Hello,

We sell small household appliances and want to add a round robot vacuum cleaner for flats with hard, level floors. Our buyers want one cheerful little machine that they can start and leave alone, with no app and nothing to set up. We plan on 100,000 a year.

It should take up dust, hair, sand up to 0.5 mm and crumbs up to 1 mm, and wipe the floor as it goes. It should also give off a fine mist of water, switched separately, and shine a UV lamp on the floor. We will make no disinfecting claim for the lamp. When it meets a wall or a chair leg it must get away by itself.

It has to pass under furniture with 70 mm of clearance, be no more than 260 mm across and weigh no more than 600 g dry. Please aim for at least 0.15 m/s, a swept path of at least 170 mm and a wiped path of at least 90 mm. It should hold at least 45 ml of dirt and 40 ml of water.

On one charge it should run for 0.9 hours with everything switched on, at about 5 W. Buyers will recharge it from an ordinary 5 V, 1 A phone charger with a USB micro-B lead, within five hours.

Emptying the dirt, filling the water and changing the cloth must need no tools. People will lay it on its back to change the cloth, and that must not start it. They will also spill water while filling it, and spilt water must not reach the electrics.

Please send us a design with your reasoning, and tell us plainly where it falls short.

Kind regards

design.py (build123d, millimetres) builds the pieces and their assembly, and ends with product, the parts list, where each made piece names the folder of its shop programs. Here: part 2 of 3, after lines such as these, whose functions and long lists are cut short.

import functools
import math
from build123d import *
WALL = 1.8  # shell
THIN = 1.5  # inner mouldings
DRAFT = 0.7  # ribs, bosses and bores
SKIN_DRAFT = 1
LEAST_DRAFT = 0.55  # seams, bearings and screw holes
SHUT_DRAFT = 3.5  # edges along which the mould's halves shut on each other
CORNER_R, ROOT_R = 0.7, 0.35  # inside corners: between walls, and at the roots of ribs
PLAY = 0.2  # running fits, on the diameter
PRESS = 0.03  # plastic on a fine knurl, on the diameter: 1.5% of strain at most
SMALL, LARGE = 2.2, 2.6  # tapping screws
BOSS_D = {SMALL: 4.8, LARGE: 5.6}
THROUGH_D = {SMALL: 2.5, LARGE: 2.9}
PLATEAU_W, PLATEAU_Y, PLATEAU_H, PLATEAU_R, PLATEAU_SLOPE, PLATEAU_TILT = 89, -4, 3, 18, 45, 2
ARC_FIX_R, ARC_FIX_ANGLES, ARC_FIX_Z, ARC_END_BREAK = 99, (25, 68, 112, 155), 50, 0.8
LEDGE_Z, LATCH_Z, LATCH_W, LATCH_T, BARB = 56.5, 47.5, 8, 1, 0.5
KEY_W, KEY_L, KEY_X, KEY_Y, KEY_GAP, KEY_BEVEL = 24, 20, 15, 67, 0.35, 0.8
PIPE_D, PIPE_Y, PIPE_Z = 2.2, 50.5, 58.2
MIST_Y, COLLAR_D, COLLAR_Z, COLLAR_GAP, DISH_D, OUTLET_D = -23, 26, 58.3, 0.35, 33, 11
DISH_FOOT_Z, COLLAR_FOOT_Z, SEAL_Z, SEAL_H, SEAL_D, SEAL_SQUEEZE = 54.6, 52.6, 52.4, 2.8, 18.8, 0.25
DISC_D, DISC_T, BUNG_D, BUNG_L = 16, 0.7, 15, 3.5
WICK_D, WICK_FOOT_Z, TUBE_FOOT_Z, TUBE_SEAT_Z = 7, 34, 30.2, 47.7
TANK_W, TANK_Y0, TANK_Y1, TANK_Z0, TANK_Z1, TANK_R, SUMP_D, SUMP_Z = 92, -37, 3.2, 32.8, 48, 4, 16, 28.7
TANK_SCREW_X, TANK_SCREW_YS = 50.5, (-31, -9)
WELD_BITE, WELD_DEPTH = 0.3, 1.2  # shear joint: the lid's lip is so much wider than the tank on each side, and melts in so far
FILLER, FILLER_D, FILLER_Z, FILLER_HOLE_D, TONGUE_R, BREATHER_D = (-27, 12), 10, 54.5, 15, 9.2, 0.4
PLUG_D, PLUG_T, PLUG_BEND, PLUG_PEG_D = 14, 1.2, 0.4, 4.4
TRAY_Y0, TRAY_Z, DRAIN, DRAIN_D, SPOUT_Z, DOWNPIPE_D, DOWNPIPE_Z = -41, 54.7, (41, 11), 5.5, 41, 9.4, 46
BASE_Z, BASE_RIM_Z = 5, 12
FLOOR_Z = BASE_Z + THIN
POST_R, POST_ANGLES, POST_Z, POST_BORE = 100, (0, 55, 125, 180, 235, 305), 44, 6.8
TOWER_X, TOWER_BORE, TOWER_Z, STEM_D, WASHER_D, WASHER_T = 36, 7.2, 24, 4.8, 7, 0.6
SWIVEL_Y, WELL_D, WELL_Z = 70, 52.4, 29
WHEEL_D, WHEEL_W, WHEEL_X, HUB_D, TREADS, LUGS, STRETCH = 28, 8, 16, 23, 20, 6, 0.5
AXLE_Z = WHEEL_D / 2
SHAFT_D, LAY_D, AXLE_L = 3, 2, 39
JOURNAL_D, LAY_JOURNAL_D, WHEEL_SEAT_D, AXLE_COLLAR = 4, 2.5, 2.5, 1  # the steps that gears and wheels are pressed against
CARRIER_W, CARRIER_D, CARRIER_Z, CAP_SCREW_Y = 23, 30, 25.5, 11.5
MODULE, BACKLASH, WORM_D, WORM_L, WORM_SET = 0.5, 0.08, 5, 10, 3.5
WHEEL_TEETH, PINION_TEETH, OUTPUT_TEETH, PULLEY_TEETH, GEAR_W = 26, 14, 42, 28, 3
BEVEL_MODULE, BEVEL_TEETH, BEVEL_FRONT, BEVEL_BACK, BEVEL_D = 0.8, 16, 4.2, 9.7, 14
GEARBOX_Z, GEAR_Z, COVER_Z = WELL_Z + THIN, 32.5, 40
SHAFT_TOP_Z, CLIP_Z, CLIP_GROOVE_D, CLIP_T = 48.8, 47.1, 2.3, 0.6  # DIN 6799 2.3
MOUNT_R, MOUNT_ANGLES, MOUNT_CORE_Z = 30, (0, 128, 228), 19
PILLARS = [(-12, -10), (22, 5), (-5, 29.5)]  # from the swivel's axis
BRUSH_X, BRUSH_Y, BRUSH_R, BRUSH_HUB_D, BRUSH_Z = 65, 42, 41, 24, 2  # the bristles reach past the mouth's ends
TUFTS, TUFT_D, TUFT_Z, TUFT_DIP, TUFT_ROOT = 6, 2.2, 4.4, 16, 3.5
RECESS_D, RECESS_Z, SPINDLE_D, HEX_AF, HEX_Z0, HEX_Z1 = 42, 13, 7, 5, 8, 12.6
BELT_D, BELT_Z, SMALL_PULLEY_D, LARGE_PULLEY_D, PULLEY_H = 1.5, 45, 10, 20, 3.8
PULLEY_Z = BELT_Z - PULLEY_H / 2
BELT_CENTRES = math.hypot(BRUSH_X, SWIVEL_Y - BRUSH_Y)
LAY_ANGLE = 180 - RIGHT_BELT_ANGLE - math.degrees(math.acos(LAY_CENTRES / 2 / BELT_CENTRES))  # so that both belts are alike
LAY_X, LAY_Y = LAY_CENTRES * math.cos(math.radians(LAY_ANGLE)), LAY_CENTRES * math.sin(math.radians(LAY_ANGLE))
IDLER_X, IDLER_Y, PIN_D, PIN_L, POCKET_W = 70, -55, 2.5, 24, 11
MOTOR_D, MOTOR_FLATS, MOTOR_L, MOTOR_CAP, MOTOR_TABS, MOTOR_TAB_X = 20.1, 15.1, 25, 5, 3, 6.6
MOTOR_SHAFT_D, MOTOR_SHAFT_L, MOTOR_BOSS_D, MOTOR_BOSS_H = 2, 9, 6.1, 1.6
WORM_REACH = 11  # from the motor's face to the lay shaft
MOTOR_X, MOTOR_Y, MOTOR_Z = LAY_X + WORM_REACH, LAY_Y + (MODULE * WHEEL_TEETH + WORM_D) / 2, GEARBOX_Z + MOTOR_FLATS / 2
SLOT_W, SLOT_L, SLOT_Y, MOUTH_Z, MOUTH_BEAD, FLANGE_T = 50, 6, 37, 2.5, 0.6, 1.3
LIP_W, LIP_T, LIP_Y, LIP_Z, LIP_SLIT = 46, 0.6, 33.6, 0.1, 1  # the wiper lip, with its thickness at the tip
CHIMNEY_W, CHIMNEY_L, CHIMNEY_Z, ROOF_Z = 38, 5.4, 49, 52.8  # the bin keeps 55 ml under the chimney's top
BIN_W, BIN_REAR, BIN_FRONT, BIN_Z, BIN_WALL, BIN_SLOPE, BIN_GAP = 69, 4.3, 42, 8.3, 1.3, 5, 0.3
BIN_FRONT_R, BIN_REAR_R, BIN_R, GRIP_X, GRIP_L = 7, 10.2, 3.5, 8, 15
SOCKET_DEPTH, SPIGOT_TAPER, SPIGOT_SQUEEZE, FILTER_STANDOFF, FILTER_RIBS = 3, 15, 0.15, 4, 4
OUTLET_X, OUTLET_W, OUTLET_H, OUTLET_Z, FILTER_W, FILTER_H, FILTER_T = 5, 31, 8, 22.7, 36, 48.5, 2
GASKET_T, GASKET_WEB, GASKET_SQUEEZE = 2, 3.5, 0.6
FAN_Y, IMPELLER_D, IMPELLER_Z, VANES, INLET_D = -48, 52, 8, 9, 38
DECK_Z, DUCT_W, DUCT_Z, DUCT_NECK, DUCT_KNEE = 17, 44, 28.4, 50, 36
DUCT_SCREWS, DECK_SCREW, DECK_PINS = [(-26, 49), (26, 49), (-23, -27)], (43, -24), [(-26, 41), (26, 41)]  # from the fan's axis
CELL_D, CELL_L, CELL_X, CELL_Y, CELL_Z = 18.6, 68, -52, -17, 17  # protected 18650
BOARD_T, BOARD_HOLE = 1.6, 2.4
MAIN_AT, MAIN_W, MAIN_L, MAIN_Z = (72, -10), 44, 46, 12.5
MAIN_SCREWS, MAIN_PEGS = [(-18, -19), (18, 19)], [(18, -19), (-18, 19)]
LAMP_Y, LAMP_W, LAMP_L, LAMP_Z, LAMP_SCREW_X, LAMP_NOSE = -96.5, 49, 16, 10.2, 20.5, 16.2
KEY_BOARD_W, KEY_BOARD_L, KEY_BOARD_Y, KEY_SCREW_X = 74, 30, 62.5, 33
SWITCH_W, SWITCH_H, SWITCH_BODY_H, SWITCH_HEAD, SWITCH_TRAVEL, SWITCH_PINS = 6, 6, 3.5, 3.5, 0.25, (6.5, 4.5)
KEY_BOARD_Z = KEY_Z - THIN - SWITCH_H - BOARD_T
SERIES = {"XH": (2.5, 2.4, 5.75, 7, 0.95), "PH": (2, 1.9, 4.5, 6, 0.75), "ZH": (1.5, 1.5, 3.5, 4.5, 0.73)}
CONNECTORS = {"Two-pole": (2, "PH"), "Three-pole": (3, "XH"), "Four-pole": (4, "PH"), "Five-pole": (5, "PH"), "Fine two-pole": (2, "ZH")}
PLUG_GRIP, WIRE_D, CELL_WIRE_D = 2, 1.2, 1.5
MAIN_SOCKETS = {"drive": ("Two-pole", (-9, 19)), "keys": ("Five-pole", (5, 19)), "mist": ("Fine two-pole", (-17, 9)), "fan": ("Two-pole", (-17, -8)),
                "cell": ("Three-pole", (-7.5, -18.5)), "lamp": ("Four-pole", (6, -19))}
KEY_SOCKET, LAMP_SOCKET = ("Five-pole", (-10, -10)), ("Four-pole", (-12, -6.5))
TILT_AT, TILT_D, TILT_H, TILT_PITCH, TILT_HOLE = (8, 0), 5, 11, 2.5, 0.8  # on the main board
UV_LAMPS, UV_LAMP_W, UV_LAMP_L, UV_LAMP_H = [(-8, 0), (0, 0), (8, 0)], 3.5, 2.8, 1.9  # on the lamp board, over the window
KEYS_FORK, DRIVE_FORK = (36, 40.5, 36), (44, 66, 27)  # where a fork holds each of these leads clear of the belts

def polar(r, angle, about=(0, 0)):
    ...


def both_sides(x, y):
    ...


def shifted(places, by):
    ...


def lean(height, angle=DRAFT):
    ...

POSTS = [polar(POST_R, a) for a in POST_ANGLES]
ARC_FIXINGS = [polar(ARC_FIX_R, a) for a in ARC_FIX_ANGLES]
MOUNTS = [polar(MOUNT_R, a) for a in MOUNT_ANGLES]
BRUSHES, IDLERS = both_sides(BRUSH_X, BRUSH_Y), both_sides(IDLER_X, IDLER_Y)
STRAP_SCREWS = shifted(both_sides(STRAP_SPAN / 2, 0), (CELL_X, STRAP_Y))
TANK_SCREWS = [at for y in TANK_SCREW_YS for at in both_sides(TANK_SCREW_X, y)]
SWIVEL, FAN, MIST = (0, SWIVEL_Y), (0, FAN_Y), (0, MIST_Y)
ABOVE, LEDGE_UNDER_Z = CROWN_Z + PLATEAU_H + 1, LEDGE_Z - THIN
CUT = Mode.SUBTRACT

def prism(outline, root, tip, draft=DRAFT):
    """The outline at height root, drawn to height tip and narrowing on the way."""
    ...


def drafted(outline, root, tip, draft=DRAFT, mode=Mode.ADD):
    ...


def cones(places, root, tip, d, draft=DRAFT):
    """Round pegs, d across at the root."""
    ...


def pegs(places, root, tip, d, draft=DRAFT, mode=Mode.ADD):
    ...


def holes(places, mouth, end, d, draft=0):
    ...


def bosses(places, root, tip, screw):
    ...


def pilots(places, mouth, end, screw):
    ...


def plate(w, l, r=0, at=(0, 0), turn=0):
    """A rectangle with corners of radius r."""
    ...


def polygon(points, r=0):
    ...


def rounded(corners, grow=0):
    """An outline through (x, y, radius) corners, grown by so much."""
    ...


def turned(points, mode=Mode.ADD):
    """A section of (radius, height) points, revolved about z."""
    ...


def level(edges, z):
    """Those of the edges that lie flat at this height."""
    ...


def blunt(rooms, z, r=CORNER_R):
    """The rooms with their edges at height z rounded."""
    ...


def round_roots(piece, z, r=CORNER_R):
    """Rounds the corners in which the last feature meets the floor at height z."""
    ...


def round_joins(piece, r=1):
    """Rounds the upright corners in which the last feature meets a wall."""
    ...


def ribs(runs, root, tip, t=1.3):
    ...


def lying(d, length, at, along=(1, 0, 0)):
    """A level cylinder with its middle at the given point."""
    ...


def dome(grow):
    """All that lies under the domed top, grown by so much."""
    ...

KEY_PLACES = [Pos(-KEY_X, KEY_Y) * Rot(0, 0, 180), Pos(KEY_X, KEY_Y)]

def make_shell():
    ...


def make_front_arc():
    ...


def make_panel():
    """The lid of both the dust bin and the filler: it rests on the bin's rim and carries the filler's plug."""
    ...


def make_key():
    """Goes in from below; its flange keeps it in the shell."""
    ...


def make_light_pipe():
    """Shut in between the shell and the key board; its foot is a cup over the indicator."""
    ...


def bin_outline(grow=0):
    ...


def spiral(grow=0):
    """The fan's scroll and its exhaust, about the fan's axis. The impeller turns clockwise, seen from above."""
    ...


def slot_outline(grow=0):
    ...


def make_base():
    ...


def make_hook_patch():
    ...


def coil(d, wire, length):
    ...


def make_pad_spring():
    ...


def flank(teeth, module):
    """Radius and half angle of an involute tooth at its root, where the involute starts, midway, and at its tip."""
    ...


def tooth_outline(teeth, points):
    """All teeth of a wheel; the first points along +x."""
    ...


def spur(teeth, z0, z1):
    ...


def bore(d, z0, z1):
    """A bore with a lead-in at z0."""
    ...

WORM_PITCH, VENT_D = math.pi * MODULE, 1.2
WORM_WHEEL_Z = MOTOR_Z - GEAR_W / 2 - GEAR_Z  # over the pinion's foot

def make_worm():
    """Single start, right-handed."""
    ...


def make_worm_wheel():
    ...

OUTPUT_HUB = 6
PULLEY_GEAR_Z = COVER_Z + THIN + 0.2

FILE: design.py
def pulley_section(d):
    """A pulley's rim for the round belt, d at the cord's middle, from its lower flange up."""
    floor, rim, land = d / 2 - BELT_D / 2, d / 2 + 1, 0.8
    return [(rim, PULLEY_Z), (rim, PULLEY_Z + land), (floor, BELT_Z - 0.6), (floor, BELT_Z + 0.6), (rim, PULLEY_Z + PULLEY_H - land),
            (rim, PULLEY_Z + PULLEY_H)]


def gear_pulley(hole):
    top = PULLEY_Z + PULLEY_H
    with BuildPart() as pulley:
        spur(PULLEY_TEETH, PULLEY_GEAR_Z, PULLEY_Z + 0.5)
        turned([(0, PULLEY_Z), *pulley_section(SMALL_PULLEY_D), (0, top)])
        bore(hole, PULLEY_GEAR_Z, top)
    return pulley.part


def make_driving_pulley():
    return gear_pulley(LAY_D - PRESS)


def make_idling_pulley():
    return gear_pulley(SHAFT_D + PLAY)


def bevel_gear():
    """One of a pair of mitre gears. The apex of its pitch cone is the origin, its back faces +z."""
    root2, pitch = math.sqrt(2), BEVEL_MODULE * BEVEL_TEETH / 2
    rises = [((r - pitch * root2) / root2, a * root2) for r, a in flank(BEVEL_TEETH * root2, BEVEL_MODULE)]
    section = lambda z: Pos(0, 0, z) * tooth_outline(BEVEL_TEETH, [((pitch + h) * z / (pitch - h), a) for h, a in rises])
    back = BEVEL_BACK - 0.5
    with BuildPart() as gear:
        loft([section(BEVEL_FRONT), section(back)], ruled=True)
        pegs([(0, 0)], back + 1, 0, BEVEL_D, mode=Mode.INTERSECT)
        holes([(0, 0)], back, back - 1.8, BEVEL_D - 4, 15)
        pegs([(0, 0)], back - 1.8, BEVEL_BACK, SHAFT_D + 2.8)
        bore(SHAFT_D - PRESS, BEVEL_BACK, BEVEL_FRONT)
    return gear.part


def make_upright_bevel():
    return bevel_gear()


def make_axle_bevel():
    return bevel_gear()


# Shafts, knurled where a gear or wheel is pressed on against a shoulder
UPRIGHT_Z, LAY_Z, OUTPUT_Z, HUB_BOSS = AXLE_Z + BEVEL_FRONT, WELL_Z + 1, GEAR_Z + 0.5, WHEEL_W / 2 + 0.2
UPRIGHT_L, LAY_L, WHEEL_SEAT_L = SHAFT_TOP_Z - UPRIGHT_Z, PULLEY_Z + PULLEY_H - LAY_Z, AXLE_L / 2 - WHEEL_X + HUB_BOSS
# Each length of a shaft: its diameter, and where it ends
UPRIGHT_STEPS = [(SHAFT_D, BEVEL_BACK - BEVEL_FRONT), (JOURNAL_D, OUTPUT_Z - UPRIGHT_Z), (SHAFT_D, UPRIGHT_L)]
LAY_STEPS = [(LAY_D, GEAR_Z + WORM_WHEEL_Z + GEAR_W - LAY_Z), (LAY_JOURNAL_D, PULLEY_GEAR_Z - LAY_Z), (LAY_D, LAY_L)]
AXLE_STEPS = [(WHEEL_SEAT_D, WHEEL_SEAT_L), (SHAFT_D, AXLE_L / 2 + BEVEL_FRONT - AXLE_COLLAR), (JOURNAL_D, AXLE_L / 2 + BEVEL_FRONT),
              (SHAFT_D, AXLE_L - WHEEL_SEAT_L), (WHEEL_SEAT_D, AXLE_L)]


def shaft_section(steps):
    starts = [0, *(end for _, end in steps)]
    (r0, _), *middle, (r1, length) = [(d / 2, z) for (d, end), start in zip(steps, starts) for z in (start, end)]
    return [(0, 0), (r0 - 0.3, 0), (r0, 0.3), *middle, (r1, length - 0.3), (r1 - 0.3, length), (0, length)]


def make_upright_shaft():
    with BuildPart() as shaft:
        turned(shaft_section(UPRIGHT_STEPS))
        low = CLIP_Z - UPRIGHT_Z
        turned([(CLIP_GROOVE_D / 2, low), (SHAFT_D, low), (SHAFT_D, low + CLIP_T + 0.05), (CLIP_GROOVE_D / 2, low + CLIP_T + 0.05)], CUT)
    return shaft.part


def make_lay_shaft():
    with BuildPart() as shaft:
        turned(shaft_section(LAY_STEPS))
    return shaft.part


def make_axle():
    """The bevel gear slips over the thinner wheel seat on its way to the collar."""
    with BuildPart() as shaft:
        turned(shaft_section(AXLE_STEPS))
    return shaft.part


# Gearbox and swivel, about the swivel's axis; the shafts run greased in moulded holes
MOTOR_BACK = MOTOR_X + MOTOR_L
SPIGOT_D = WELL_D - 2 * lean(WELL_Z - BASE_Z + 1) - 0.7


def bed(grow=0):
    """The field under the motor."""
    return plate(MOTOR_L + 6 + 2 * grow, MOTOR_D + 3.4 + 2 * grow, 2.5 + grow, (MOTOR_X + MOTOR_L / 2 + 0.2, MOTOR_Y))


@functools.cache
def make_gearbox_plate():
    with BuildSketch() as outline:
        Circle(WELL_D / 2 + THIN)
        add([bed(ROOT_R), plate(16, 16, 4, (PILLARS[2][0] + 3.5, PILLARS[2][1] - 4))])
        with Locations(*MOUNTS):
            Circle(3.6)
    wall = lambda x: ((x, MOTOR_Y - 6.5), (x, MOTOR_Y + 6.5))
    with BuildPart() as lower:
        extrude(Pos(0, 0, WELL_Z) * outline.sketch, THIN)
        pegs([(0, 0)], WELL_Z, WELL_Z - 4, SPIGOT_D, 2)
        round_roots(lower, WELL_Z, ROOT_R)  # within the spigot's play in the well
        holes([(0, 0)], WELL_Z - 4, WELL_Z, SPIGOT_D - 2.8, 2)
        round_roots(lower, WELL_Z)
        ribs([(polar(JOURNAL_D / 2 + 1, a), polar(MOUNT_R - 4, a)) for a in (*MOUNT_ANGLES, 295)], GEARBOX_Z, GEAR_Z - 0.3, THIN)
        pegs([(0, 0)], GEARBOX_Z, OUTPUT_Z - PLAY, JOURNAL_D + 2 * THIN)
        pegs([(LAY_X, LAY_Y)], GEARBOX_Z, GEAR_Z - 0.2, LAY_D + 2.6)
        bosses(PILLARS, GEARBOX_Z, COVER_Z, SMALL)
        ribs([wall(MOTOR_X - 0.8), wall(MOTOR_BACK + 0.8)], GEARBOX_Z, MOTOR_Z - 1.5, THIN)
        ribs([((MOTOR_X + 9, y), (MOTOR_X + 19, y)) for y in (MOTOR_Y - MOTOR_D / 2 - 0.75, MOTOR_Y + MOTOR_D / 2 + 0.75)], GEARBOX_Z,
             MOTOR_Z + 1, THIN)
        deck = lower.faces().filter_by(Plane.XY).filter_by_position(Axis.Z, GEARBOX_Z - 0.1, GEARBOX_Z + 0.1).sort_by(SortBy.AREA)[-1]
        fillet([e for wire in deck.inner_wires() for e in wire.edges()], ROOT_R)
        add(lying(MOTOR_BOSS_D + 0.1, MOTOR_L + 4, (MOTOR_X + MOTOR_L / 2, MOTOR_Y, MOTOR_Z)), mode=CUT)
        bore(JOURNAL_D + PLAY, WELL_Z, OUTPUT_Z)  # with the cover's, this bearing keeps the swivel's loads out of the gears
        holes([(LAY_X, LAY_Y)], GEAR_Z, LAY_Z - 0.1, LAY_D + PLAY)
        holes(MOUNTS, GEARBOX_Z, WELL_Z, THROUGH_D[LARGE])
        pilots(PILLARS, COVER_Z, GEARBOX_Z, SMALL)
    return lower.part


def motor_hood_room():
    return blunt(prism(bed(-THIN + 0.15), COVER_Z - 1, GEARBOX_Z + MOTOR_FLATS), GEARBOX_Z + MOTOR_FLATS)


def worm_window(top=COVER_Z + THIN):
    return prism(plate(WORM_L + 2, WORM_D + 2, 1, (MOTOR_X - WORM_SET - WORM_L / 2 - 0.4, MOTOR_Y)), top, COVER_Z - 1, 0)


def motor_nose_room():
    return lying(MOTOR_BOSS_D + 0.6, 5, (MOTOR_X - 2, MOTOR_Y, MOTOR_Z))


@functools.cache
def make_gearbox_cover():
    (x0, y0), (x1, y1), (x2, y2) = PILLARS
    with BuildSketch() as outline:
        add([polygon([(x0 - 4, y0 - 4), (x0 + 16, y0 - 4), (x1 + 5, y1 - 2), (x1 + 5, y2 + 3.5), (x2 - 4, y2 + 3.5), (x0 - 4, MOTOR_Y)], 3),
             bed(CORNER_R + 0.1)])
    with BuildPart() as cover:
        extrude(Pos(0, 0, COVER_Z) * outline.sketch, THIN)
        drafted(bed(), COVER_Z + THIN, GEARBOX_Z + MOTOR_FLATS + 1.3)
        round_roots(cover, COVER_Z + THIN)
        fillet(cover.edges().group_by(Axis.Z)[-1], CORNER_R + 1.3)
        pegs([(0, 0)], COVER_Z, GEAR_Z + OUTPUT_HUB + 0.7, SHAFT_D + 3)
        pegs(PILLARS, COVER_Z, COVER_Z - 1.2, BOSS_D[SMALL] + 2.2)  # sockets that take the pillars
        holes(PILLARS, COVER_Z - 1.2, COVER_Z, BOSS_D[SMALL] + 0.4, 5)
        add([*motor_hood_room(), *worm_window(COVER_Z + THIN + CORNER_R), motor_nose_room()], mode=CUT)
        bore(SHAFT_D + PLAY, GEAR_Z + OUTPUT_HUB + 0.7, COVER_Z + THIN)
        holes([(LAY_X, LAY_Y)], COVER_Z, COVER_Z + THIN, LAY_JOURNAL_D + PLAY)
        holes(PILLARS, COVER_Z, COVER_Z + THIN, THROUGH_D[SMALL])
    return cover.part


CAP_SCREWS = [(0, -CAP_SCREW_Y), (0, CAP_SCREW_Y)]


def axle_seat(length=CARRIER_W + 2):
    return lying(SHAFT_D + PLAY, length, (0, 0, AXLE_Z))


def carrier_outline(grow=0):
    with BuildSketch(mode=Mode.PRIVATE) as outline:
        Circle(CARRIER_D / 2 + grow)
        Rectangle(CARRIER_W + 2 * grow, 2 * CARRIER_D, mode=Mode.INTERSECT)
    return outline.sketch


def carrier_room():
    return prism(carrier_outline(-THIN), AXLE_Z, CARRIER_Z - THIN)


def make_carrier():
    """Swivels on the upright shaft. Its two skids carry the robot's front, 2.3 N, under the gearbox plate."""
    with BuildPart(mode=Mode.PRIVATE) as skids:
        pegs([(0, 0)], CARRIER_Z, WELL_Z, CARRIER_D - 0.6)
        holes([(0, 0)], WELL_Z, CARRIER_Z, CARRIER_D - 0.6 - 2 * THIN, DRAFT)
        drafted(plate(CARRIER_W - 2, 2 * CARRIER_D), CARRIER_Z, WELL_Z, 10, Mode.INTERSECT)
    with BuildPart() as carrier:
        drafted(carrier_outline(), AXLE_Z, CARRIER_Z)
        add(skids.solids())
        pegs([(0, 0)], CARRIER_Z, WELL_Z - PLAY, JOURNAL_D + 2 * THIN)
        add([*carrier_room(), axle_seat()], mode=CUT)
        for _, y in CAP_SCREWS:
            drafted(plate(BOSS_D[SMALL] + 0.2, BOSS_D[SMALL] + 0.6, 0.5, (0, y + math.copysign(0.2, y))), CARRIER_Z - 1, AXLE_Z)
        bore(JOURNAL_D + PLAY, CARRIER_Z - THIN, WELL_Z)
        pilots(CAP_SCREWS, AXLE_Z, CARRIER_Z - THIN, SMALL)
    return carrier.part


def make_carrier_cap():
    trough = BEVEL_D + 1
    with BuildPart(mode=Mode.PRIVATE) as belly:
        add(lying(trough + 2 * THIN, CARRIER_W + 2, (0, 0, AXLE_Z + 0.2)))
        drafted(plate(CARRIER_W - 0.2, CARRIER_D), AXLE_Z, 0, mode=Mode.INTERSECT)
    with BuildPart(mode=Mode.PRIVATE) as room:
        add(lying(trough, CARRIER_W + 2, (0, 0, AXLE_Z + 0.2)))
        drafted(plate(CARRIER_W - 2 * THIN + 0.1, CARRIER_D), AXLE_Z + 1, 0, mode=Mode.INTERSECT)
    x, r = CARRIER_W / 2 - THIN - 1, CARRIER_D / 2 - THIN - 1
    with BuildPart() as cap:
        extrude(Pos(0, 0, AXLE_Z) * carrier_outline(), -THIN)
        add(belly.part)
        pegs([at for s in (-1, 1) for at in both_sides(x, s * math.sqrt(r * r - x * x))], AXLE_Z, AXLE_Z + 1.2, 1.8, 10)  # locate it in the carrier
        add([room.part, axle_seat()], mode=CUT)
        holes(CAP_SCREWS, AXLE_Z, AXLE_Z - THIN, THROUGH_D[SMALL])
    return cap.part


# Wheels, about their own axis
def rim_lugs(play=0):
    """The lugs round a hub, which key its tyre and keep it on."""
    r = HUB_D / 2
    with BuildPart(mode=Mode.PRIVATE) as lugs:
        turned([(r - 0.8, -1.2 - play), (r + 0.55, -0.8 - play), (r + 0.6, 0), (r + 0.55, 0.8 + play), (r - 0.8, 1.2 + play)])
        with BuildSketch(Plane.XY.offset(-2)):
            with PolarLocations(r, LUGS):
                Rectangle(4, 5 + 2 * play)
        extrude(amount=4, mode=Mode.INTERSECT)
    return lugs.solids()


def wheel_hub(hole, boss):
    r, w, web = HUB_D / 2, WHEEL_W / 2, 0.7
    half = [(hole / 2, boss - 0.3), (hole / 2 + 0.3, boss), (2.9, boss), (3, web), (r - 1.4, web), (r - 1.3, w), (r - 0.35, w), (r - 0.05, w - 0.3)]
    with BuildPart() as hub:
        turned([*half, (r, 0), *[(x, -z) for x, z in half[::-1]]])
        fillet(level(hub.edges(), web) + level(hub.edges(), -web), CORNER_R)
        add(rim_lugs())
    return hub.part


def make_drive_hub():
    return wheel_hub(WHEEL_SEAT_D - PRESS, HUB_BOSS)


def make_idler_hub():
    return wheel_hub(PIN_D + PLAY, POCKET_W / 2 - 0.4)


@functools.cache
def make_tyre():
    r, seat, w = WHEEL_D / 2, (HUB_D - STRETCH) / 2, WHEEL_W / 2
    half = [(seat, w), (r - 0.9, w), (r - 0.2, w - 1), (r, 1.5)]
    with BuildPart() as tyre:
        turned([*half, *[(x, -z) for x, z in half[::-1]]])
        add(rim_lugs(0.05), mode=CUT)
        with BuildSketch(Plane.XY.offset(-w)):
            with PolarLocations(r + 0.2, TREADS, 180 / TREADS):
                Circle(0.8)
        extrude(amount=WHEEL_W, mode=CUT)
    return tyre.part


# Side brushes
def hexagon(across):
    with BuildSketch(mode=Mode.PRIVATE) as outline:
        RegularPolygon(across / 2, 6, major_radius=False)
    return outline.sketch


SPINDLE_CORE_Z = HEX_Z1 + 2.5


def make_spindle():
    top, stem, floor = PULLEY_Z + PULLEY_H, SPINDLE_D / 2, (LARGE_PULLEY_D - BELT_D) / 2
    with BuildPart() as spindle:
        turned([(0, HEX_Z1), (stem - lean(PULLEY_Z - HEX_Z1, LEAST_DRAFT), HEX_Z1), (stem, PULLEY_Z), *pulley_section(LARGE_PULLEY_D),
                (floor - 1.1, top), (floor - 1.2, PULLEY_Z + 1.4), (stem + 0.1, PULLEY_Z + 1.4), (stem, top), (0, top)])
        ribs([(polar(stem - 0.5, a), polar(floor - 0.8, a)) for a in range(0, 360, 90)], PULLEY_Z + 1, top - 0.3, 1)
        drafted(hexagon(HEX_AF), HEX_Z1, HEX_Z0)
        holes([(0, 0)], top, SPINDLE_CORE_Z, 4, LEAST_DRAFT)
        pilots([(0, 0)], HEX_Z0, SPINDLE_CORE_Z, SMALL)
    return spindle.part


BRUSH_SCREW_Z = HEX_Z0 - THIN


def brush_hub_blank():
    r = BRUSH_HUB_D / 2
    with BuildPart() as hub:
        turned([(2.7, BRUSH_Z), (r - 0.7, BRUSH_Z), (r, BRUSH_Z + 0.7), (r - 0.1, HEX_Z0), (r - TUFT_ROOT + 0.1, HEX_Z0),
                (r - TUFT_ROOT, BRUSH_Z + THIN), (4.4, BRUSH_Z + THIN),
                (4.2, HEX_Z1 - 0.1), (THROUGH_D[SMALL] / 2, HEX_Z1 - 0.1), (THROUGH_D[SMALL] / 2, BRUSH_SCREW_Z), (2.6, BRUSH_SCREW_Z)])
        drafted(hexagon(HEX_AF + 0.15), HEX_Z1, HEX_Z0, mode=CUT)
    return hub.part


TUFT_PLACES = [Rot(0, 0, 360 * k / TUFTS + 15) * Pos(BRUSH_HUB_D / 2, 0, TUFT_Z) * Rot(0, 90 + TUFT_DIP, 0) for k in range(TUFTS)]


def make_brush_hub():
    with BuildPart() as hub:
        add(brush_hub_blank())
        add([place * s for place in TUFT_PLACES for s in cones([(0, 0)], 1, -TUFT_ROOT - 0.7, TUFT_D, 0)], mode=CUT)
    return hub.part


@functools.cache
def make_tuft():
    # Nylon bristles along +z, as seven strands that fan out from the root and that the floor bends up by 5
    dip, reach, drop = math.radians(TUFT_DIP), BRUSH_R - BRUSH_HUB_D / 2 - 0.3, TUFT_Z - 0.8
    length, bent = reach * math.cos(dip) + drop * math.sin(dip), drop * math.cos(dip) - reach * math.sin(dip)
    with BuildPart() as tuft:
        pegs([(0, 0)], -TUFT_ROOT, 1.5, TUFT_D + 0.09, 0)
        for root, (u, v) in [((0, 0), (0.3, 0)), *[((x, s * y), (u, s * v)) for x, y, u,
                                v in ((0, 0.72, 0.3, 3.6), (0.62, 0.36, 0.45, 1.3), (-0.62, 0.36, -0.3, 2.4)) for s in (-1, 1)]]:
            way = Vector(u + bent, v, length) - Vector(*root, 1)
            add(Solid.make_cylinder(0.3, way.length, Plane((*root, 1), z_dir=way)))
    return tuft.part


def make_belt():
    a = math.asin((SMALL_PULLEY_D - LARGE_PULLEY_D) / 2 / BELT_CENTRES)
    r1, r2 = SMALL_PULLEY_D / 2, LARGE_PULLEY_D / 2
    top1, top2 = (r1 * math.sin(a), r1 * math.cos(a)), (BELT_CENTRES + r2 * math.sin(a), r2 * math.cos(a))
    with BuildPart() as belt:
        with BuildLine() as middle:
            Line(top1, top2)
            ThreePointArc(top2, (BELT_CENTRES + r2, 0), (top2[0], -top2[1]))
            Line((top2[0], -top2[1]), (top1[0], -top1[1]))
            ThreePointArc((top1[0], -top1[1]), (-r1, 0), top1)
        with BuildSketch(Plane(origin=(*top1, 0), z_dir=(math.cos(a), -math.sin(a), 0))):
            Circle(BELT_D / 2)
        sweep(path=middle.wire())
    return belt.part


# Suction
SPIGOT_Z0, SPIGOT_Z1, FILTER_Z = FLOOR_Z + FLANGE_T, BIN_Z + SOCKET_DEPTH - 0.4, BIN_Z + BIN_WALL


def chimney_outline(grow=0, ahead=0):
    return plate(CHIMNEY_W + 2 * grow, CHIMNEY_L + 2 * grow + ahead, 1.5 + grow, (0, SLOT_Y + ahead / 2))


def inlet_taper(z):
    """How much the bin's conical inlet is wider than the chimney at this height."""
    return lean(BIN_Z + SOCKET_DEPTH - z, SPIGOT_TAPER)


def mouth_room():
    with BuildPart() as room:
        loft([Pos(0, 0, MOUTH_Z) * slot_outline(), Pos(0, 0, SPIGOT_Z0 - 0.5) * chimney_outline(-0.3),
              Pos(0, 0, SPIGOT_Z1) * chimney_outline(-0.4)], ruled=True)
    return room.part


def make_mouth():
    """The suction mouth, of 60 Shore A. It snaps into the base like a grommet; its soft spigot seals in the bin's inlet.
    Its rear wall is a thin wiper lip, which hangs free from the flange and folds on a rise in the floor, so that the wheels keep their load."""
    lip_root, window = LIP_T + 2 * lean(FLOOR_Z - LIP_Z, LEAST_DRAFT), 2 * (THIN + LIP_SLIT)
    with BuildPart() as mouth:
        drafted(plate(SLOT_W + 7, SLOT_L + 5.5, 2, (0, SLOT_Y - 0.65)), FLOOR_Z, SPIGOT_Z0)
        holes([SWIVEL], SPIGOT_Z0, FLOOR_Z, WELL_D + 2 * (THIN + CORNER_R), DRAFT)  # clears the foot of the wheel well
        drafted(chimney_outline(inlet_taper(SPIGOT_Z0) + SPIGOT_SQUEEZE), SPIGOT_Z0, SPIGOT_Z1, SPIGOT_TAPER)
        drafted(slot_outline(THIN), FLOOR_Z, MOUTH_Z)
        drafted(slot_outline(THIN + MOUTH_BEAD), BASE_Z - 0.05, MOUTH_Z + 0.5, 25)
        add(mouth_room(), mode=CUT)
        drafted(plate(LIP_W + 2 * (LIP_SLIT + lean(FLOOR_Z - MOUTH_Z)), window, 0.5, (0, LIP_Y + lip_root / 2 + LIP_SLIT - window / 2)), MOUTH_Z, FLOOR_Z,
                mode=CUT)
        drafted(plate(LIP_W, lip_root, 0, (0, LIP_Y)), FLOOR_Z, LIP_Z, LEAST_DRAFT)
    return mouth.part


def bin_wall_y(z, depth=0):
    """The bin's rear wall slopes: the gasket lies within the rim's outline, and is wedged on the duct only as the bin goes home."""
    return BIN_REAR + lean(LEDGE_Z - z, BIN_SLOPE) + depth


def on_bin_wall(z, depth=0):
    """A place on that wall, depth inside its outer face; local +z points rearward, local +y up."""
    return Pos(OUTLET_X, bin_wall_y(z), z) * Rot(90 + BIN_SLOPE, 0, 0) * Pos(0, 0, -depth)


def bin_outlet(length=BIN_WALL + 1.2):
    inside = Pos(OUTLET_X, bin_wall_y(OUTLET_Z, BIN_WALL + 0.6), OUTLET_Z) * Rot(90, 0, 0)
    return inside * prism(plate(OUTLET_W, OUTLET_H, 1.5), 0, length, 0)[0]


def bin_body(inset, top, foot):
    with BuildPart() as solid:
        drafted(bin_outline(lean(top - LEDGE_Z, LEAST_DRAFT) - inset), top, foot, LEAST_DRAFT)
        split(bisect_by=Plane(on_bin_wall(OUTLET_Z, inset + 0.1)), keep=Keep.BOTTOM)
    return solid.part


def chimney(grow=0):
    """The narrow way up from the mouth; its slanted roof throws the dirt rearward and lets none fall back. Grown, its outside,
    which runs into the bin's front wall."""
    with BuildPart() as riser:
        drafted(chimney_outline(grow + lean(SOCKET_DEPTH + 1, LEAST_DRAFT), 3 * grow), BIN_Z - 1, LEDGE_Z - 1, LEAST_DRAFT)
        split(bisect_by=Plane((0, SLOT_Y, ROOF_Z), z_dir=(0, 1, 1)).offset(grow), keep=Keep.BOTTOM)
        drafted(plate(BIN_W, CHIMNEY_L + 2, 0, (0, SLOT_Y - CHIMNEY_L + 1)), LEDGE_Z, CHIMNEY_Z, 3, CUT)
    return riser.part


FILTER_FOOT_Y = bin_wall_y(FILTER_Z, BIN_WALL + FILTER_STANDOFF)
FILTER_TILT = BIN_SLOPE + math.degrees(math.asin((FILTER_STANDOFF - 0.15) / FILTER_H))
FILTER_PLACE = Pos(OUTLET_X, FILTER_FOOT_Y, FILTER_Z) * Rot(FILTER_TILT, 0, 0) * Pos(0, 0, FILTER_H / 2) * Rot(-90, 0, 0)

@functools.cache
def make_bin():
    """The filter leans on wedge-shaped ribs, so that the fan draws through all of it. Two fingers have 22 mm on each side of the grip."""
    root, pitch, foot = FILTER_Z - 0.5, (FILTER_W - 1.6) / (FILTER_RIBS - 1), FILTER_FOOT_Y + FILTER_T + 0.65
    left, right, grip_y = OUTLET_X - FILTER_W / 2, OUTLET_X + FILTER_W / 2, SLOT_Y - CHIMNEY_L / 2 - 0.2
    with BuildPart(mode=Mode.PRIVATE) as filter_seat:
        ribs([((left + 0.8 + k * pitch, BIN_REAR), (left + 0.8 + k * pitch, FILTER_FOOT_Y + 1)) for k in range(FILTER_RIBS)], root,
             FILTER_Z + FILTER_H - 8, 2.2)
        add(FILTER_PLACE * prism(plate(2 * FILTER_W, 2 * FILTER_H), 0, 15, 0)[0], mode=CUT)
        drafted(plate(FILTER_W + 1, BIN_WALL, 0, (OUTLET_X, foot)), root, FILTER_Z + 3)
        for x in (left - 0.3, right + 0.3):  # they pinch the felt's edges
            drafted(plate(1.4, foot + 1 - BIN_REAR, 0, (x, (foot + 1 + BIN_REAR) / 2)), root, FILTER_Z + 12, LEAST_DRAFT)
    with BuildPart(mode=Mode.PRIVATE) as room:
        add(bin_body(BIN_WALL, ABOVE, FILTER_Z))
        add(chimney(BIN_WALL), mode=CUT)
        fillet(room.edges(Select.NEW).filter_by(lambda e: (e @ 0.5).Z > FILTER_Z + 1), CORNER_R)
        drafted(plate(2.2, GRIP_L, 0, (GRIP_X, grip_y - GRIP_L / 2)), root, LEDGE_Z + 2.5, LEAST_DRAFT, CUT)
        round_joins(room, CORNER_R)
        fillet(level(room.edges(), FILTER_Z), BIN_WALL / 2)
        add(filter_seat.solids(), mode=CUT)
        fillet(room.edges(Select.NEW), ROOT_R)
    with BuildPart(mode=Mode.PRIVATE) as rim:
        drafted(bin_outline(), LEDGE_Z, ABOVE)
        add(dome(PLATEAU_H - THIN), mode=Mode.INTERSECT)
    with BuildPart() as dust_bin:
        add([bin_body(0, LEDGE_Z, BIN_Z), rim.part])
        drafted(bin_outline(BIN_WALL), LEDGE_Z, LEDGE_Z + BIN_WALL, 0)
        add([room.part, chimney(), bin_outlet()], mode=CUT)
        drafted(chimney_outline(inlet_taper(BIN_Z)), BIN_Z, BIN_Z + SOCKET_DEPTH + 0.5, SPIGOT_TAPER, CUT)
    return dust_bin.part


def make_filter():
    with BuildPart() as felt:
        extrude(plate(FILTER_W, FILTER_H, 1), FILTER_T)
    return felt.part


def make_gasket():
    with BuildPart() as gasket:
        extrude(plate(OUTLET_W + 2 * GASKET_WEB, OUTLET_H + 2 * GASKET_WEB, 1.5), GASKET_T)
        extrude(plate(OUTLET_W, OUTLET_H, 1.5), GASKET_T, mode=CUT)
    return gasket.part


# Fan, about its own axis
DECK_TOP_Z = DECK_Z + THIN
DUCT_FRONT = bin_wall_y(DECK_TOP_Z, GASKET_SQUEEZE - GASKET_T) - FAN_Y
FAN_MOTOR_TOP_Z = DECK_TOP_Z + MOTOR_L


def can_outline(grow=0):
    """The 130 motor's can, with its flats toward y."""
    with BuildSketch(mode=Mode.PRIVATE) as outline:
        Circle(MOTOR_D / 2 + grow)
        Rectangle(2 * MOTOR_D, MOTOR_FLATS + 2 * grow, mode=Mode.INTERSECT)
    return outline.sketch


def duct_outline(grow=0, front=DUCT_FRONT):
    """It narrows to the bin's outlet."""
    r, left = DUCT_W / 2 + grow, OUTLET_X - OUTLET_W / 2 - THIN - grow
    with BuildSketch(mode=Mode.PRIVATE) as outline:
        with BuildLine():
            Polyline((r, 0), (r, front), (left, front), (left, DUCT_NECK + grow / 3), (-r, DUCT_KNEE + grow / 3), (-r, 0))
            ThreePointArc((-r, 0), (0, -r), (r, 0))
        make_face()
    return outline.sketch


def duct_flange():
    """The duct's foot, with an ear for each screw."""
    with BuildSketch(mode=Mode.PRIVATE) as outline:
        add(duct_outline(CORNER_R + 0.2))
        add(plate(2 * DUCT_SCREWS[1][0] + 7, 15, 3, (0, (DUCT_SCREWS[1][1] + DECK_PINS[1][1]) / 2)))
        x, y = DUCT_SCREWS[2]
        add(plate(math.hypot(x, y) + 7, 7, 3, (x / 2, y / 2), math.degrees(math.atan2(y, x))))
    return outline.sketch


@functools.cache
def make_fan_cover():
    with BuildSketch() as outline:
        add([spiral(THIN), duct_flange(), plate(10, 7, 3, (DECK_SCREW[0] - 1.5, DECK_SCREW[1]))])
    with BuildSketch() as inlet:
        Circle(INLET_D / 2)
        add(can_outline(THIN + 0.3), mode=CUT)
        with PolarLocations(INLET_D / 3, 6, 30):
            Rectangle(INLET_D / 2, 1.6, mode=CUT)
    with BuildPart(mode=Mode.PRIVATE) as lip:
        drafted(spiral(-0.1), DECK_Z, DECK_Z - 1, 5)
        drafted(spiral(-1.2), DECK_Z, DECK_Z - 1, 0, CUT)
    with BuildPart() as cover:
        extrude(Pos(0, 0, DECK_Z) * outline.sketch, THIN)
        add(lip.part)
        drafted(can_outline(THIN), DECK_TOP_Z, DECK_TOP_Z + 2.8)
        drafted(can_outline(0.2), DECK_TOP_Z + 2.8, DECK_TOP_Z, 3, CUT)
        pegs(DECK_PINS, DECK_TOP_Z, DECK_TOP_Z + 2, LARGE + 0.1, 4)
        extrude(Pos(0, 0, DECK_Z) * inlet.sketch, THIN, mode=CUT)
        holes([(0, 0)], DECK_Z, DECK_TOP_Z, MOTOR_BOSS_D + 0.1)
        holes([*DUCT_SCREWS, DECK_SCREW], DECK_Z, DECK_TOP_Z, THROUGH_D[LARGE])
    return cover.part


GASKET_SEAT = Plane(Pos(0, -FAN_Y) * on_bin_wall(OUTLET_Z, GASKET_SQUEEZE - GASKET_T - 0.02))


def duct_room():
    with BuildPart(mode=Mode.PRIVATE) as room:
        drafted(duct_outline(-THIN, DUCT_FRONT + 3), DECK_TOP_Z - 1, DUCT_Z - THIN)
        fillet(room.edges().group_by(Axis.Z)[-1], CORNER_R)
        drafted(can_outline(0.3), DUCT_Z - THIN - 1, FAN_MOTOR_TOP_Z)
        fillet(room.edges().group_by(Axis.Z)[-1], ROOT_R)  # clear of the motor's end cap
    return room.part


@functools.cache
def make_duct_hood():
    with BuildPart() as hood:
        drafted(duct_outline(0, DUCT_FRONT + 1), DECK_TOP_Z, DUCT_Z)
        split(bisect_by=GASKET_SEAT)
        *sides, front = hood.edges().group_by(Axis.Z)[-1].sort_by(Axis.Y)
        fillet(sides, CORNER_R + THIN)
        split(bisect_by=Plane(front @ 0.5, z_dir=(0, -1, -1)).offset(0.3))  # leads the gasket in
        extrude(Pos(0, 0, DECK_TOP_Z) * duct_flange(), FLANGE_T)
        split(bisect_by=GASKET_SEAT)
        fillet(level(hood.edges(), DECK_TOP_Z + FLANGE_T).filter_by(lambda e: e.is_interior), CORNER_R)
        drafted(can_outline(THIN + 0.3), DUCT_Z, FAN_MOTOR_TOP_Z + THIN)
        round_roots(hood, DUCT_Z)
        holes([(MIST[0] - FAN[0], MIST[1] - FAN[1])], DUCT_Z, DUCT_Z - 0.4, 7, 45)  # takes the stub of the tank's gate
        add(duct_room(), mode=CUT)
        drafted(plate(2 * MOTOR_TAB_X + 2.4, MOTOR_BOSS_D + 0.4, 1), FAN_MOTOR_TOP_Z + THIN, FAN_MOTOR_TOP_Z, 0, CUT)
        holes([*DUCT_SCREWS, *DECK_PINS], DECK_TOP_Z, DECK_TOP_Z + THIN, THROUGH_D[LARGE])
    return hood.part


@functools.cache
def make_impeller():
    """Backward-curved vanes on a disc."""
    disc, top, r = 1.2, DECK_Z - IMPELLER_Z - 1.2, IMPELLER_D / 2
    with BuildSketch() as vane:
        with BuildLine():
            ThreePointArc(polar(r * 0.5, 0), polar(r * 0.75, 22), polar(r - 0.8, 36))
            offset(amount=0.6, side=Side.BOTH)
        make_face()
    with BuildPart() as impeller:
        pegs([(0, 0)], 0, disc, IMPELLER_D, 0)
        blade = prism(vane.sketch, disc, top)[0]
        add([Rot(0, 0, 360 * k / VANES) * blade for k in range(VANES)])
        pegs([(0, 0)], disc, top + 0.5, MOTOR_SHAFT_D + 3.4)
        bore(MOTOR_SHAFT_D - PRESS, top + 0.5, DECK_TOP_Z - MOTOR_SHAFT_L - IMPELLER_Z)  # the shaft's end stops on its floor
    return impeller.part


# Mist unit
TANK_TOP_Z, PLUG_Z = TANK_Z1 + THIN, FILLER_Z - PLUG_BEND
TUBE_D, TUBE_FLANGE_D, DISC_Z = WICK_D + 2.8, WICK_D + 6, SEAL_Z + 1
WICK_SPRING_Z = TUBE_FOOT_Z + 0.9


def tank_corners(rear, front_right):
    """A tongue reaches forward beside the bin, under the filler."""
    side, (x, y), tip = TANK_W / 2, FILLER, TONGUE_R - 0.2
    return [(-side, rear, TANK_R), (side, rear, TANK_R), *front_right, (x + TONGUE_R, TANK_Y1, 2), (x + TONGUE_R, y + TONGUE_R, tip),
            (x - TONGUE_R, y + TONGUE_R, tip), (x - TONGUE_R, TANK_Y1, 2), (-side, TANK_Y1, TANK_R)]


def tank_outline(grow=0):
    return rounded(tank_corners(TANK_Y0, [(TANK_W / 2, TANK_Y1, TANK_R)]), grow)


def tray_outline(grow=0):
    side, (x, y) = TANK_W / 2, DRAIN
    r = side - x
    return rounded(tank_corners(TRAY_Y0, [(side, y + r, TANK_R), (x - r, y + r, TANK_R), (x - r, TANK_Y1, 2)]), grow)


def make_tank():
    """The wick stands in a sump, under the level of the floor, and leaves less than 1 ml behind."""
    with BuildPart() as tank:
        drafted(tank_outline(), TANK_Z1, TANK_Z0, SKIN_DRAFT)
        fillet(tank.edges().group_by(Axis.Z)[0], 2)
        pegs([MIST], TANK_Z0, SUMP_Z, SUMP_D, 10)
        drafted(tank_outline(-THIN), TANK_Z1, TANK_Z0 + THIN, SKIN_DRAFT, CUT)
        holes([MIST], TANK_Z0 + THIN, SUMP_Z + 1.1, SUMP_D - 2, 10)
    return tank.part


def lid_rooms():
    """The mist head's socket and the spout, which reach below the lid."""
    return [*cones([MIST], SEAL_Z, TUBE_SEAT_Z, BUNG_D - 2 * SEAL_SQUEEZE + 0.05, LEAST_DRAFT), *cones([DRAIN], TANK_TOP_Z, SPOUT_Z, DRAIN_D + 0.2)]


def make_tank_lid():
    """Its rim catches what misses the filler, runs over, or falls back at the mist outlet; the spout leads that into the base's downpipe."""
    with BuildPart(mode=Mode.PRIVATE) as lip:
        step, tip = TANK_Z1 - WELD_DEPTH, TANK_Z1 - WELD_DEPTH - 1
        drafted(tank_outline(WELD_BITE - THIN), TANK_Z1, step, SKIN_DRAFT)
        drafted(tank_outline(-THIN - 0.1), step, tip, 15)  # leads it in, and takes the melt
        drafted(tank_outline(-THIN - 1.2), TANK_Z1, tip, 0, CUT)
    with BuildPart() as lid:
        drafted(tray_outline(0.2), TANK_Z1, TRAY_Z, SKIN_DRAFT)
        drafted(tray_outline(-1.1), TRAY_Z, TANK_TOP_Z, SKIN_DRAFT, CUT)
        for at in both_sides(TANK_SCREW_X - 0.5, sum(TANK_SCREW_YS) / 2):
            drafted(plate(9, TANK_SCREW_YS[1] - TANK_SCREW_YS[0] + 8, 2, at), TANK_Z1, TANK_TOP_Z)
        add(lip.part)
        pegs([MIST], TANK_TOP_Z, SEAL_Z, BUNG_D + 2.6)  # the head's seal stops on it
        pegs([MIST], TANK_Z1, TUBE_SEAT_Z - 1.2, BUNG_D + 2.2)
        pegs([FILLER], TANK_TOP_Z, FILLER_Z, FILLER_D + 2.6)
        pegs([DRAIN], TANK_Z1, SPOUT_Z, DRAIN_D + 2.4, 2)
        add(lid_rooms(), mode=CUT)
        holes([MIST], SEAL_Z, SEAL_Z - 0.5, BUNG_D + 0.3, 45)
        holes([MIST], TUBE_SEAT_Z, TUBE_SEAT_Z - 1.2, TUBE_D + PLAY)
        holes([FILLER], FILLER_Z, TANK_Z1, FILLER_D + 0.2, DRAFT)
        holes(TANK_SCREWS, TANK_Z1, TANK_TOP_Z, THROUGH_D[SMALL])
    return lid.part


def make_filler_plug():
    """Stays on the panel's peg and comes off with the panel; the filler's neck bends its brim up with about 2 N."""
    r, peg, high = PLUG_D / 2, PLUG_PEG_D / 2 - 0.25, PLUG_T + 3.5
    with BuildPart() as plug:
        turned([(0, 0), (r, 0), (r, PLUG_T), (peg + 1.4, PLUG_T), (peg + 1.3, high), (peg + 0.4, high), (peg, high - 0.4), (peg, PLUG_T),
                (0, PLUG_T)])
        holes([(FILLER_D / 2 - 0.8, 0)], 0, PLUG_T, BREATHER_D)  # lets air in as the water goes; too fine for water to run out
    return plug.part


def tube_slot():
    """Lets the water in at the wick's foot."""
    return prism(plate(2 * TUBE_D, 2.3), TUBE_FOOT_Z - 1, WICK_FOOT_Z + 3, SHUT_DRAFT)


def make_wick_tube():
    r, rim, bore_r, narrow = TUBE_D / 2, TUBE_FLANGE_D / 2, WICK_D / 2 + 0.35, lean(TUBE_SEAT_Z - TUBE_FOOT_Z)
    with BuildPart() as tube:
        turned([(2, TUBE_FOOT_Z), (r - narrow, TUBE_FOOT_Z), (r, TUBE_SEAT_Z), (rim, TUBE_SEAT_Z), (rim, TUBE_SEAT_Z + 1),
                (bore_r + 0.5, TUBE_SEAT_Z + 1), (bore_r, TUBE_SEAT_Z + 0.5), (bore_r - narrow, WICK_SPRING_Z), (2, WICK_SPRING_Z)])
        add(tube_slot(), mode=CUT)
    return tube.part


def make_disc_seal():
    """A ring round the disc, on a hollow bung that stops the tank's neck."""
    r, mouth, bung = SEAL_D / 2, OUTLET_D / 2, BUNG_D / 2
    low, high = DISC_Z - SEAL_Z, DISC_Z - SEAL_Z + DISC_T
    with BuildPart() as seal:
        turned([(mouth, -BUNG_L), (bung - 0.5, -BUNG_L), (bung, 0.8 - BUNG_L), (bung, 0), (r, 0), (r, SEAL_H), (mouth, SEAL_H), (mouth, high),
                (DISC_D / 2, high), (DISC_D / 2, low), (mouth, low)])
        drafted(plate(3, 2.4, 0, (r - 0.5, 0)), SEAL_H, low - 0.2, 0, CUT)  # the way out for the leads
    return seal.part


def make_mist_disc():
    """A perforated steel plate, dimpled in the middle, under a piezo ring."""
    with BuildPart() as disc:
        turned([(0, 0), (DISC_D / 2, 0), (DISC_D / 2, DISC_T), (3.8, DISC_T), (3.8, 0.2), (1.6, 0.2), (1, 0.5), (0, 0.6)])
    return disc.part


def make_wick():
    with BuildPart() as wick:
        pegs([(0, 0)], 0, DISC_Z - WICK_FOOT_Z, WICK_D, 0)
    return wick.part


WICK_SPRING_D, WICK_SPRING_WIRE = 6.5, 0.3


def make_wick_spring():
    return coil(WICK_SPRING_D, WICK_SPRING_WIRE, WICK_FOOT_Z - WICK_SPRING_Z)


# Boards
def connector_sizes(kind):
    poles, series = CONNECTORS[kind]
    return poles, *SERIES[series]


def socket_pins(kind, at):
    poles, pitch, *_ = connector_sizes(kind)
    return [(at[0] + pitch * (k - (poles - 1) / 2), at[1]) for k in range(poles)]


def socket_holes(kind, at):
    holes(socket_pins(kind, at), 0, BOARD_T, connector_sizes(kind)[-1])


SWITCH_HOLE = 1.1
KEY_SWITCHES = both_sides(KEY_X, KEY_Y - KEY_BOARD_Y)
KEY_SCREWS, LAMP_SCREWS = both_sides(KEY_SCREW_X, KEY_Y - KEY_BOARD_Y), both_sides(LAMP_SCREW_X, 0)
LAMP_REAR = 5 - LAMP_L
LAMP_OUTLINE = [(-LAMP_W / 2, 5), (-LAMP_W / 2, LAMP_REAR), (-6, LAMP_REAR), (-6, -LAMP_NOSE), (6, -LAMP_NOSE), (6, LAMP_REAR),
                (LAMP_W / 2, LAMP_REAR), (LAMP_W / 2, 5)]


def main_board_outline():
    return plate(MAIN_W, MAIN_L, 2)


def key_board_outline():
    return plate(KEY_BOARD_W, KEY_BOARD_L, 2)


def lamp_board_outline():
    return polygon(LAMP_OUTLINE, 1)


def make_main_board():
    with BuildPart() as board:
        extrude(main_board_outline(), BOARD_T)
        holes([*MAIN_SCREWS, *MAIN_PEGS], 0, BOARD_T, BOARD_HOLE)
        holes(shifted(both_sides(TILT_PITCH / 2, 0), TILT_AT), 0, BOARD_T, TILT_HOLE)
        for kind, at in MAIN_SOCKETS.values():
            socket_holes(kind, at)
    return board.part


def make_key_board():
    with BuildPart() as board:
        extrude(key_board_outline(), BOARD_T)
        holes(KEY_SCREWS, 0, BOARD_T, BOARD_HOLE)
        socket_holes(*KEY_SOCKET)
        holes([(x + s * SWITCH_PINS[0] / 2, y + t * SWITCH_PINS[1] / 2) for x, y in KEY_SWITCHES for s in (-1, 1) for t in (-1, 1)], 0, BOARD_T,
              SWITCH_HOLE)
    return board.part


def make_lamp_board():
    """Fitted face down, with its socket on top."""
    with BuildPart() as board:
        extrude(lamp_board_outline(), BOARD_T, dir=(0, 0, 1))
        holes(LAMP_SCREWS, 0, BOARD_T, BOARD_HOLE)
        socket_holes(*LAMP_SOCKET)
    return board.part


# Bought parts
def make_motor():
    with BuildPart() as motor:
        extrude(can_outline(), MOTOR_CAP - MOTOR_L)
        fillet(motor.faces().sort_by(Axis.Z)[-1].edges(), 0.9)
        drafted(can_outline(-0.5), MOTOR_CAP - MOTOR_L, -MOTOR_L, 0)
        pegs([(0, 0)], 0, MOTOR_BOSS_H, MOTOR_BOSS_D, 0)
        pegs([(0, 0)], -MOTOR_L, -MOTOR_L - MOTOR_TABS / 2, MOTOR_BOSS_D, 0)
        holes([(0, 0)], MOTOR_BOSS_H, -2.6, MOTOR_SHAFT_D + 0.04)
        for at in both_sides(MOTOR_TAB_X, 0):
            drafted(plate(0.4, 2, 0, at), -MOTOR_L, -MOTOR_L - MOTOR_TABS, 0)
    return motor.part


def make_motor_shaft():
    with BuildPart() as shaft:
        pegs([(0, 0)], -2.5, MOTOR_SHAFT_L, MOTOR_SHAFT_D, 0)
        chamfer(shaft.edges().group_by(Axis.Z)[-1], 0.2)
    return shaft.part


def make_cell():
    with BuildPart() as cell:
        pegs([(0, 0)], 0, CELL_L, CELL_D, 0)
        fillet(cell.edges().filter_by(GeomType.CIRCLE), 0.8)
    return cell.part


def make_switch_body():
    x, y = SWITCH_PINS[0] / 2, SWITCH_PINS[1] / 2
    with BuildPart() as switch:
        extrude(plate(SWITCH_W, SWITCH_W), SWITCH_BODY_H)
        holes([(0, 0)], SWITCH_BODY_H, SWITCH_BODY_H - 1.3, 3.7)
        add([leg for s in (-1, 1) for t in (-1, 1) for leg in prism(plate(0.6, 0.7, 0, (s * x, t * y)), 1.3, -3.5, 0)])
    return switch.part


def make_switch_button():
    with BuildPart() as button:
        pegs([(0, 0)], SWITCH_BODY_H - 0.8, SWITCH_H, SWITCH_HEAD, 0)
    return button.part


def make_tilt_switch():
    """Its ball joins the two pins only while the robot stands upright."""
    with BuildPart() as switch:
        pegs([(0, 0)], 0, TILT_H, TILT_D, 0)
        pegs(both_sides(TILT_PITCH / 2, 0), 0, -3.4, 0.5, 0)
    return switch.part


def make_uv_lamp():
    with BuildPart() as lamp:
        extrude(plate(UV_LAMP_W, UV_LAMP_L), UV_LAMP_H)
    return lamp.part


def make_socket(kind):
    """JST header, top entry, standing on z = 0."""
    poles, pitch, ends, deep, high, _ = connector_sizes(kind)
    w = pitch * poles + ends
    with BuildPart() as socket:
        extrude(plate(w, deep, 0, (0, -0.55)), high)
        drafted(plate(w - 1, deep - 1, 0, (0, -0.55)), high, 1.2, 0, CUT)
        drafted(plate(pitch * (poles - 1) - 0.4, 1, 0, (0, deep / 2 - 0.75)), high, 2.5, 0, CUT)  # the key's way
        pegs(socket_pins(kind, (0, 0)), 0, -3.4, 0.6, 0)
    return socket.part


def make_plug(kind):
    poles, pitch, ends, deep, high, _ = connector_sizes(kind)
    w = pitch * poles + ends
    with BuildPart() as plug:
        drafted(plate(w - 0.96, deep - 1, 0, (0, -0.55)), 1.2, high + 1, 0)
        drafted(plate(w - 0.1, deep - 0.1, 0, (0, -0.55)), high + 1, high + PLUG_GRIP, 0)
        drafted(plate(pitch * (poles - 1) - 0.6, 0.5, 0, (0, deep / 2 - 0.85)), 2.6, high + 1, 0)
    return plug.part


def make_screw(d, length):
    """Pan-head tapping screw with a cross recess."""
    head, high = 1.9 * d / 2, 0.83 * d
    with BuildPart() as screw:
        turned([(0, -length), (0.1 * d, -length), (d / 2, 0.8 * d - length), (d / 2, 0), (head, 0), (head, 0.48 * d), (0.87 * head, 0.72 * d),
                (0.66 * head, high), (0, high)])
        for turn in (0, 90):
            drafted(plate(d, 0.2 * d, 0, turn=turn), high, high - 0.5 * d, 0, CUT)
    return screw.part


def make_washer_screw():
    with BuildPart() as screw:
        add(Pos(0, 0, WASHER_T) * make_screw(SMALL, 6.5 + WASHER_T))
        pegs([(0, 0)], 0, WASHER_T, WASHER_D, 0)
    return screw.part


def make_idler_pin():
    with BuildPart() as pin:
        turned(shaft_section([(PIN_D, PIN_L)]))
    return pin.part


def make_clip():
    with BuildPart() as clip:
        with BuildSketch():
            Circle(3)
            Circle(CLIP_GROOVE_D / 2, mode=CUT)
            add(polygon([(0, -0.95), (0.9, -0.95), (3, -1.5), (3, 1.5), (0.9, 0.95), (0, 0.95)]), mode=CUT)
        extrude(amount=CLIP_T)
    return clip.part


def meshed(toward, turn, teeth, mate_teeth):
    """The turn of a wheel that lies in direction toward of its mate, which stands at turn."""
    return toward + 180 + 180 / teeth - (turn - toward) * mate_teeth / teeth


def lead(starts, leaving, way, ends, arriving, d=WIRE_D):
    """The cores of one lead, side by side through the points of its way, and on edge in a fork."""
    centre = lambda points: sum((Vector(p) for p in points), Vector()) / len(points)
    line, cores, forks = [centre(starts), *map(Vector, way), centre(ends)], [], [Vector(KEYS_FORK), Vector(DRIVE_FORK)]
    for k, (start, end) in enumerate(zip(starts, ends)):
        through = [["frame", list(start), leaving]]
        for before, at, after in zip(line, line[1:], line[2:]):
            along = ((at - before).normalized() + (after - at).normalized()).normalized()
            aside = (Vector(0, 0, 1) if at in forks else along.cross(Vector(0, 0, 1)).normalized()) * (k - (len(starts) - 1) / 2) * (d + 0.1)
            through.append(["frame", list(at + aside), list(along)])
        cores.append({"d": d, "finish": ("red", "black", "yellow", "white", "blue")[k] + " plastic", "through": [*through, ["frame", list(end), arriving]]})
    return cores


if __name__ == "__main__":
    UP, DOWN, RIGHT, LEFT, AHEAD, ASTERN = [0, 0, 1], [0, 0, -1], [1, 0, 0], [-1, 0, 0], [0, 1, 0], [0, -1, 0]
    FLIP, ACROSS = Rot(0, 180, 0), Rot(0, 90, 0)
    swivel, fan, mist = Pos(*SWIVEL), Pos(*FAN), Pos(*MIST)
    lay, axle = swivel * Pos(LAY_X, LAY_Y), swivel * Pos(0, 0, AXLE_Z)
    drive_motor = swivel * Plane((MOTOR_X, MOTOR_Y, MOTOR_Z), x_dir=AHEAD, z_dir=LEFT).location
    fan_motor = fan * Pos(0, 0, DECK_TOP_Z) * FLIP
    drive_wheels = [axle * Pos(x, 0, 0) * ACROSS for x in (-WHEEL_X, WHEEL_X)]
    idlers = [Pos(*at, AXLE_Z) * ACROSS for at in IDLERS]
    brushes = [Pos(*at) for at in BRUSHES]
    main_board, key_board, lamp_board = Pos(*MAIN_AT, MAIN_Z), Pos(0, KEY_BOARD_Y, KEY_BOARD_Z), Pos(0, LAMP_Y, LAMP_Z + BOARD_T) * FLIP
    switches = [key_board * Pos(*at, BOARD_T) for at in KEY_SWITCHES]
    sockets = {name: (kind, main_board * Pos(*at, BOARD_T)) for name, (kind, at) in MAIN_SOCKETS.items()}
    sockets |= {name: (kind, board * Pos(*at) * FLIP)
                for name, board, (kind, at) in (("key board", key_board, KEY_SOCKET), ("lamp board", lamp_board, LAMP_SOCKET))}
    sockets_of = lambda wanted: [place for kind, place in sockets.values() if kind == wanted]
    to_upright = LAY_ANGLE + 180
    left_belt_angle = math.degrees(math.atan2(BRUSH_Y - SWIVEL_Y - LAY_Y, -BRUSH_X - LAY_X))
    downward = lambda places, z, about=(0, 0): [Pos(*at, z) for at in shifted(places, about)]
    upward = lambda places, z, about=(0, 0): [place * FLIP for place in downward(places, z, about)]

    # Tapping screws: where each set stands, and the way that it comes from
    small_screws = {"cover": (downward(PILLARS, COVER_Z + THIN, SWIVEL), UP), "cap": (upward(CAP_SCREWS, AXLE_Z - THIN, SWIVEL), DOWN),
                    "brush": (upward(BRUSHES, BRUSH_SCREW_Z), DOWN),
                    "strap": (downward(STRAP_SCREWS, CELL_Z + THIN), UP), "main board": (downward(MAIN_SCREWS, MAIN_Z + BOARD_T, MAIN_AT), UP),
                    "lamp board": (downward(LAMP_SCREWS, LAMP_Z + BOARD_T, (0, LAMP_Y)), UP), "arc": (upward(ARC_FIXINGS, ARC_FIX_Z - THIN), DOWN),
                    "tank": (upward(TANK_SCREWS, TANK_Z1), DOWN), "key board": (upward(KEY_SCREWS, KEY_BOARD_Z, (0, KEY_BOARD_Y)), DOWN)}
    large_screws = {"gearbox": (downward(MOUNTS, GEARBOX_Z, SWIVEL), UP),
                    "fan": (downward(DUCT_SCREWS, DECK_TOP_Z + FLANGE_T, FAN) + downward([DECK_SCREW], DECK_TOP_Z, FAN), UP),
                    "shell": (upward(POSTS, POST_Z - WALL), DOWN)}

    key, tyre, motor, motor_shaft, belt, tuft = make_key(), make_tyre(), make_motor(), make_motor_shaft(), make_belt(), make_tuft()
    drive_hub, idler_hub, idler_pin, spindle, brush_hub = make_drive_hub(), make_idler_hub(), make_idler_pin(), make_spindle(), make_brush_hub()
    switch_body, switch_button, uv_lamp = make_switch_body(), make_switch_button(), make_uv_lamp()
    patch, pad_spring, washer_screw = make_hook_patch(), make_pad_spring(), make_washer_screw()
    socket, plug = {kind: make_socket(kind) for kind in CONNECTORS}, {kind: make_plug(kind) for kind in CONNECTORS}
    small_screw, large_screw = make_screw(SMALL, 6.5), make_screw(LARGE, 8)

    assembly = Compound(children=[
        Location() * make_base(),  # Base-1
        Location() * make_shell(),  # Shell-1
        Location() * make_front_arc(),  # Front arc-1
        Location() * make_panel(),  # Panel-1
        *[place * key for place in KEY_PLACES],  # Key
        Pos(0, PIPE_Y, LEDGE_UNDER_Z) * make_light_pipe(),  # Light pipe-1
        swivel * make_gearbox_plate(),  # Gearbox plate-1
        swivel * make_gearbox_cover(),  # Gearbox cover-1
        drive_motor * motor,  # Motor-1
        drive_motor * motor_shaft,  # Motor shaft-1
        drive_motor * Pos(0, 0, WORM_SET) * Rot(0, 0, 180 - 360 * (WORM_REACH - WORM_SET) / WORM_PITCH) * make_worm(),  # Worm-1
        lay * Pos(0, 0, LAY_Z) * make_lay_shaft(),  # Lay shaft-1
        lay * Pos(0, 0, GEAR_Z) * Rot(0, 0, 90) * make_worm_wheel(),  # Worm wheel-1
        lay * Rot(0, 0, to_upright) * make_driving_pulley(),  # Driving pulley-1
        swivel * Pos(0, 0, UPRIGHT_Z) * make_upright_shaft(),  # Upright shaft-1
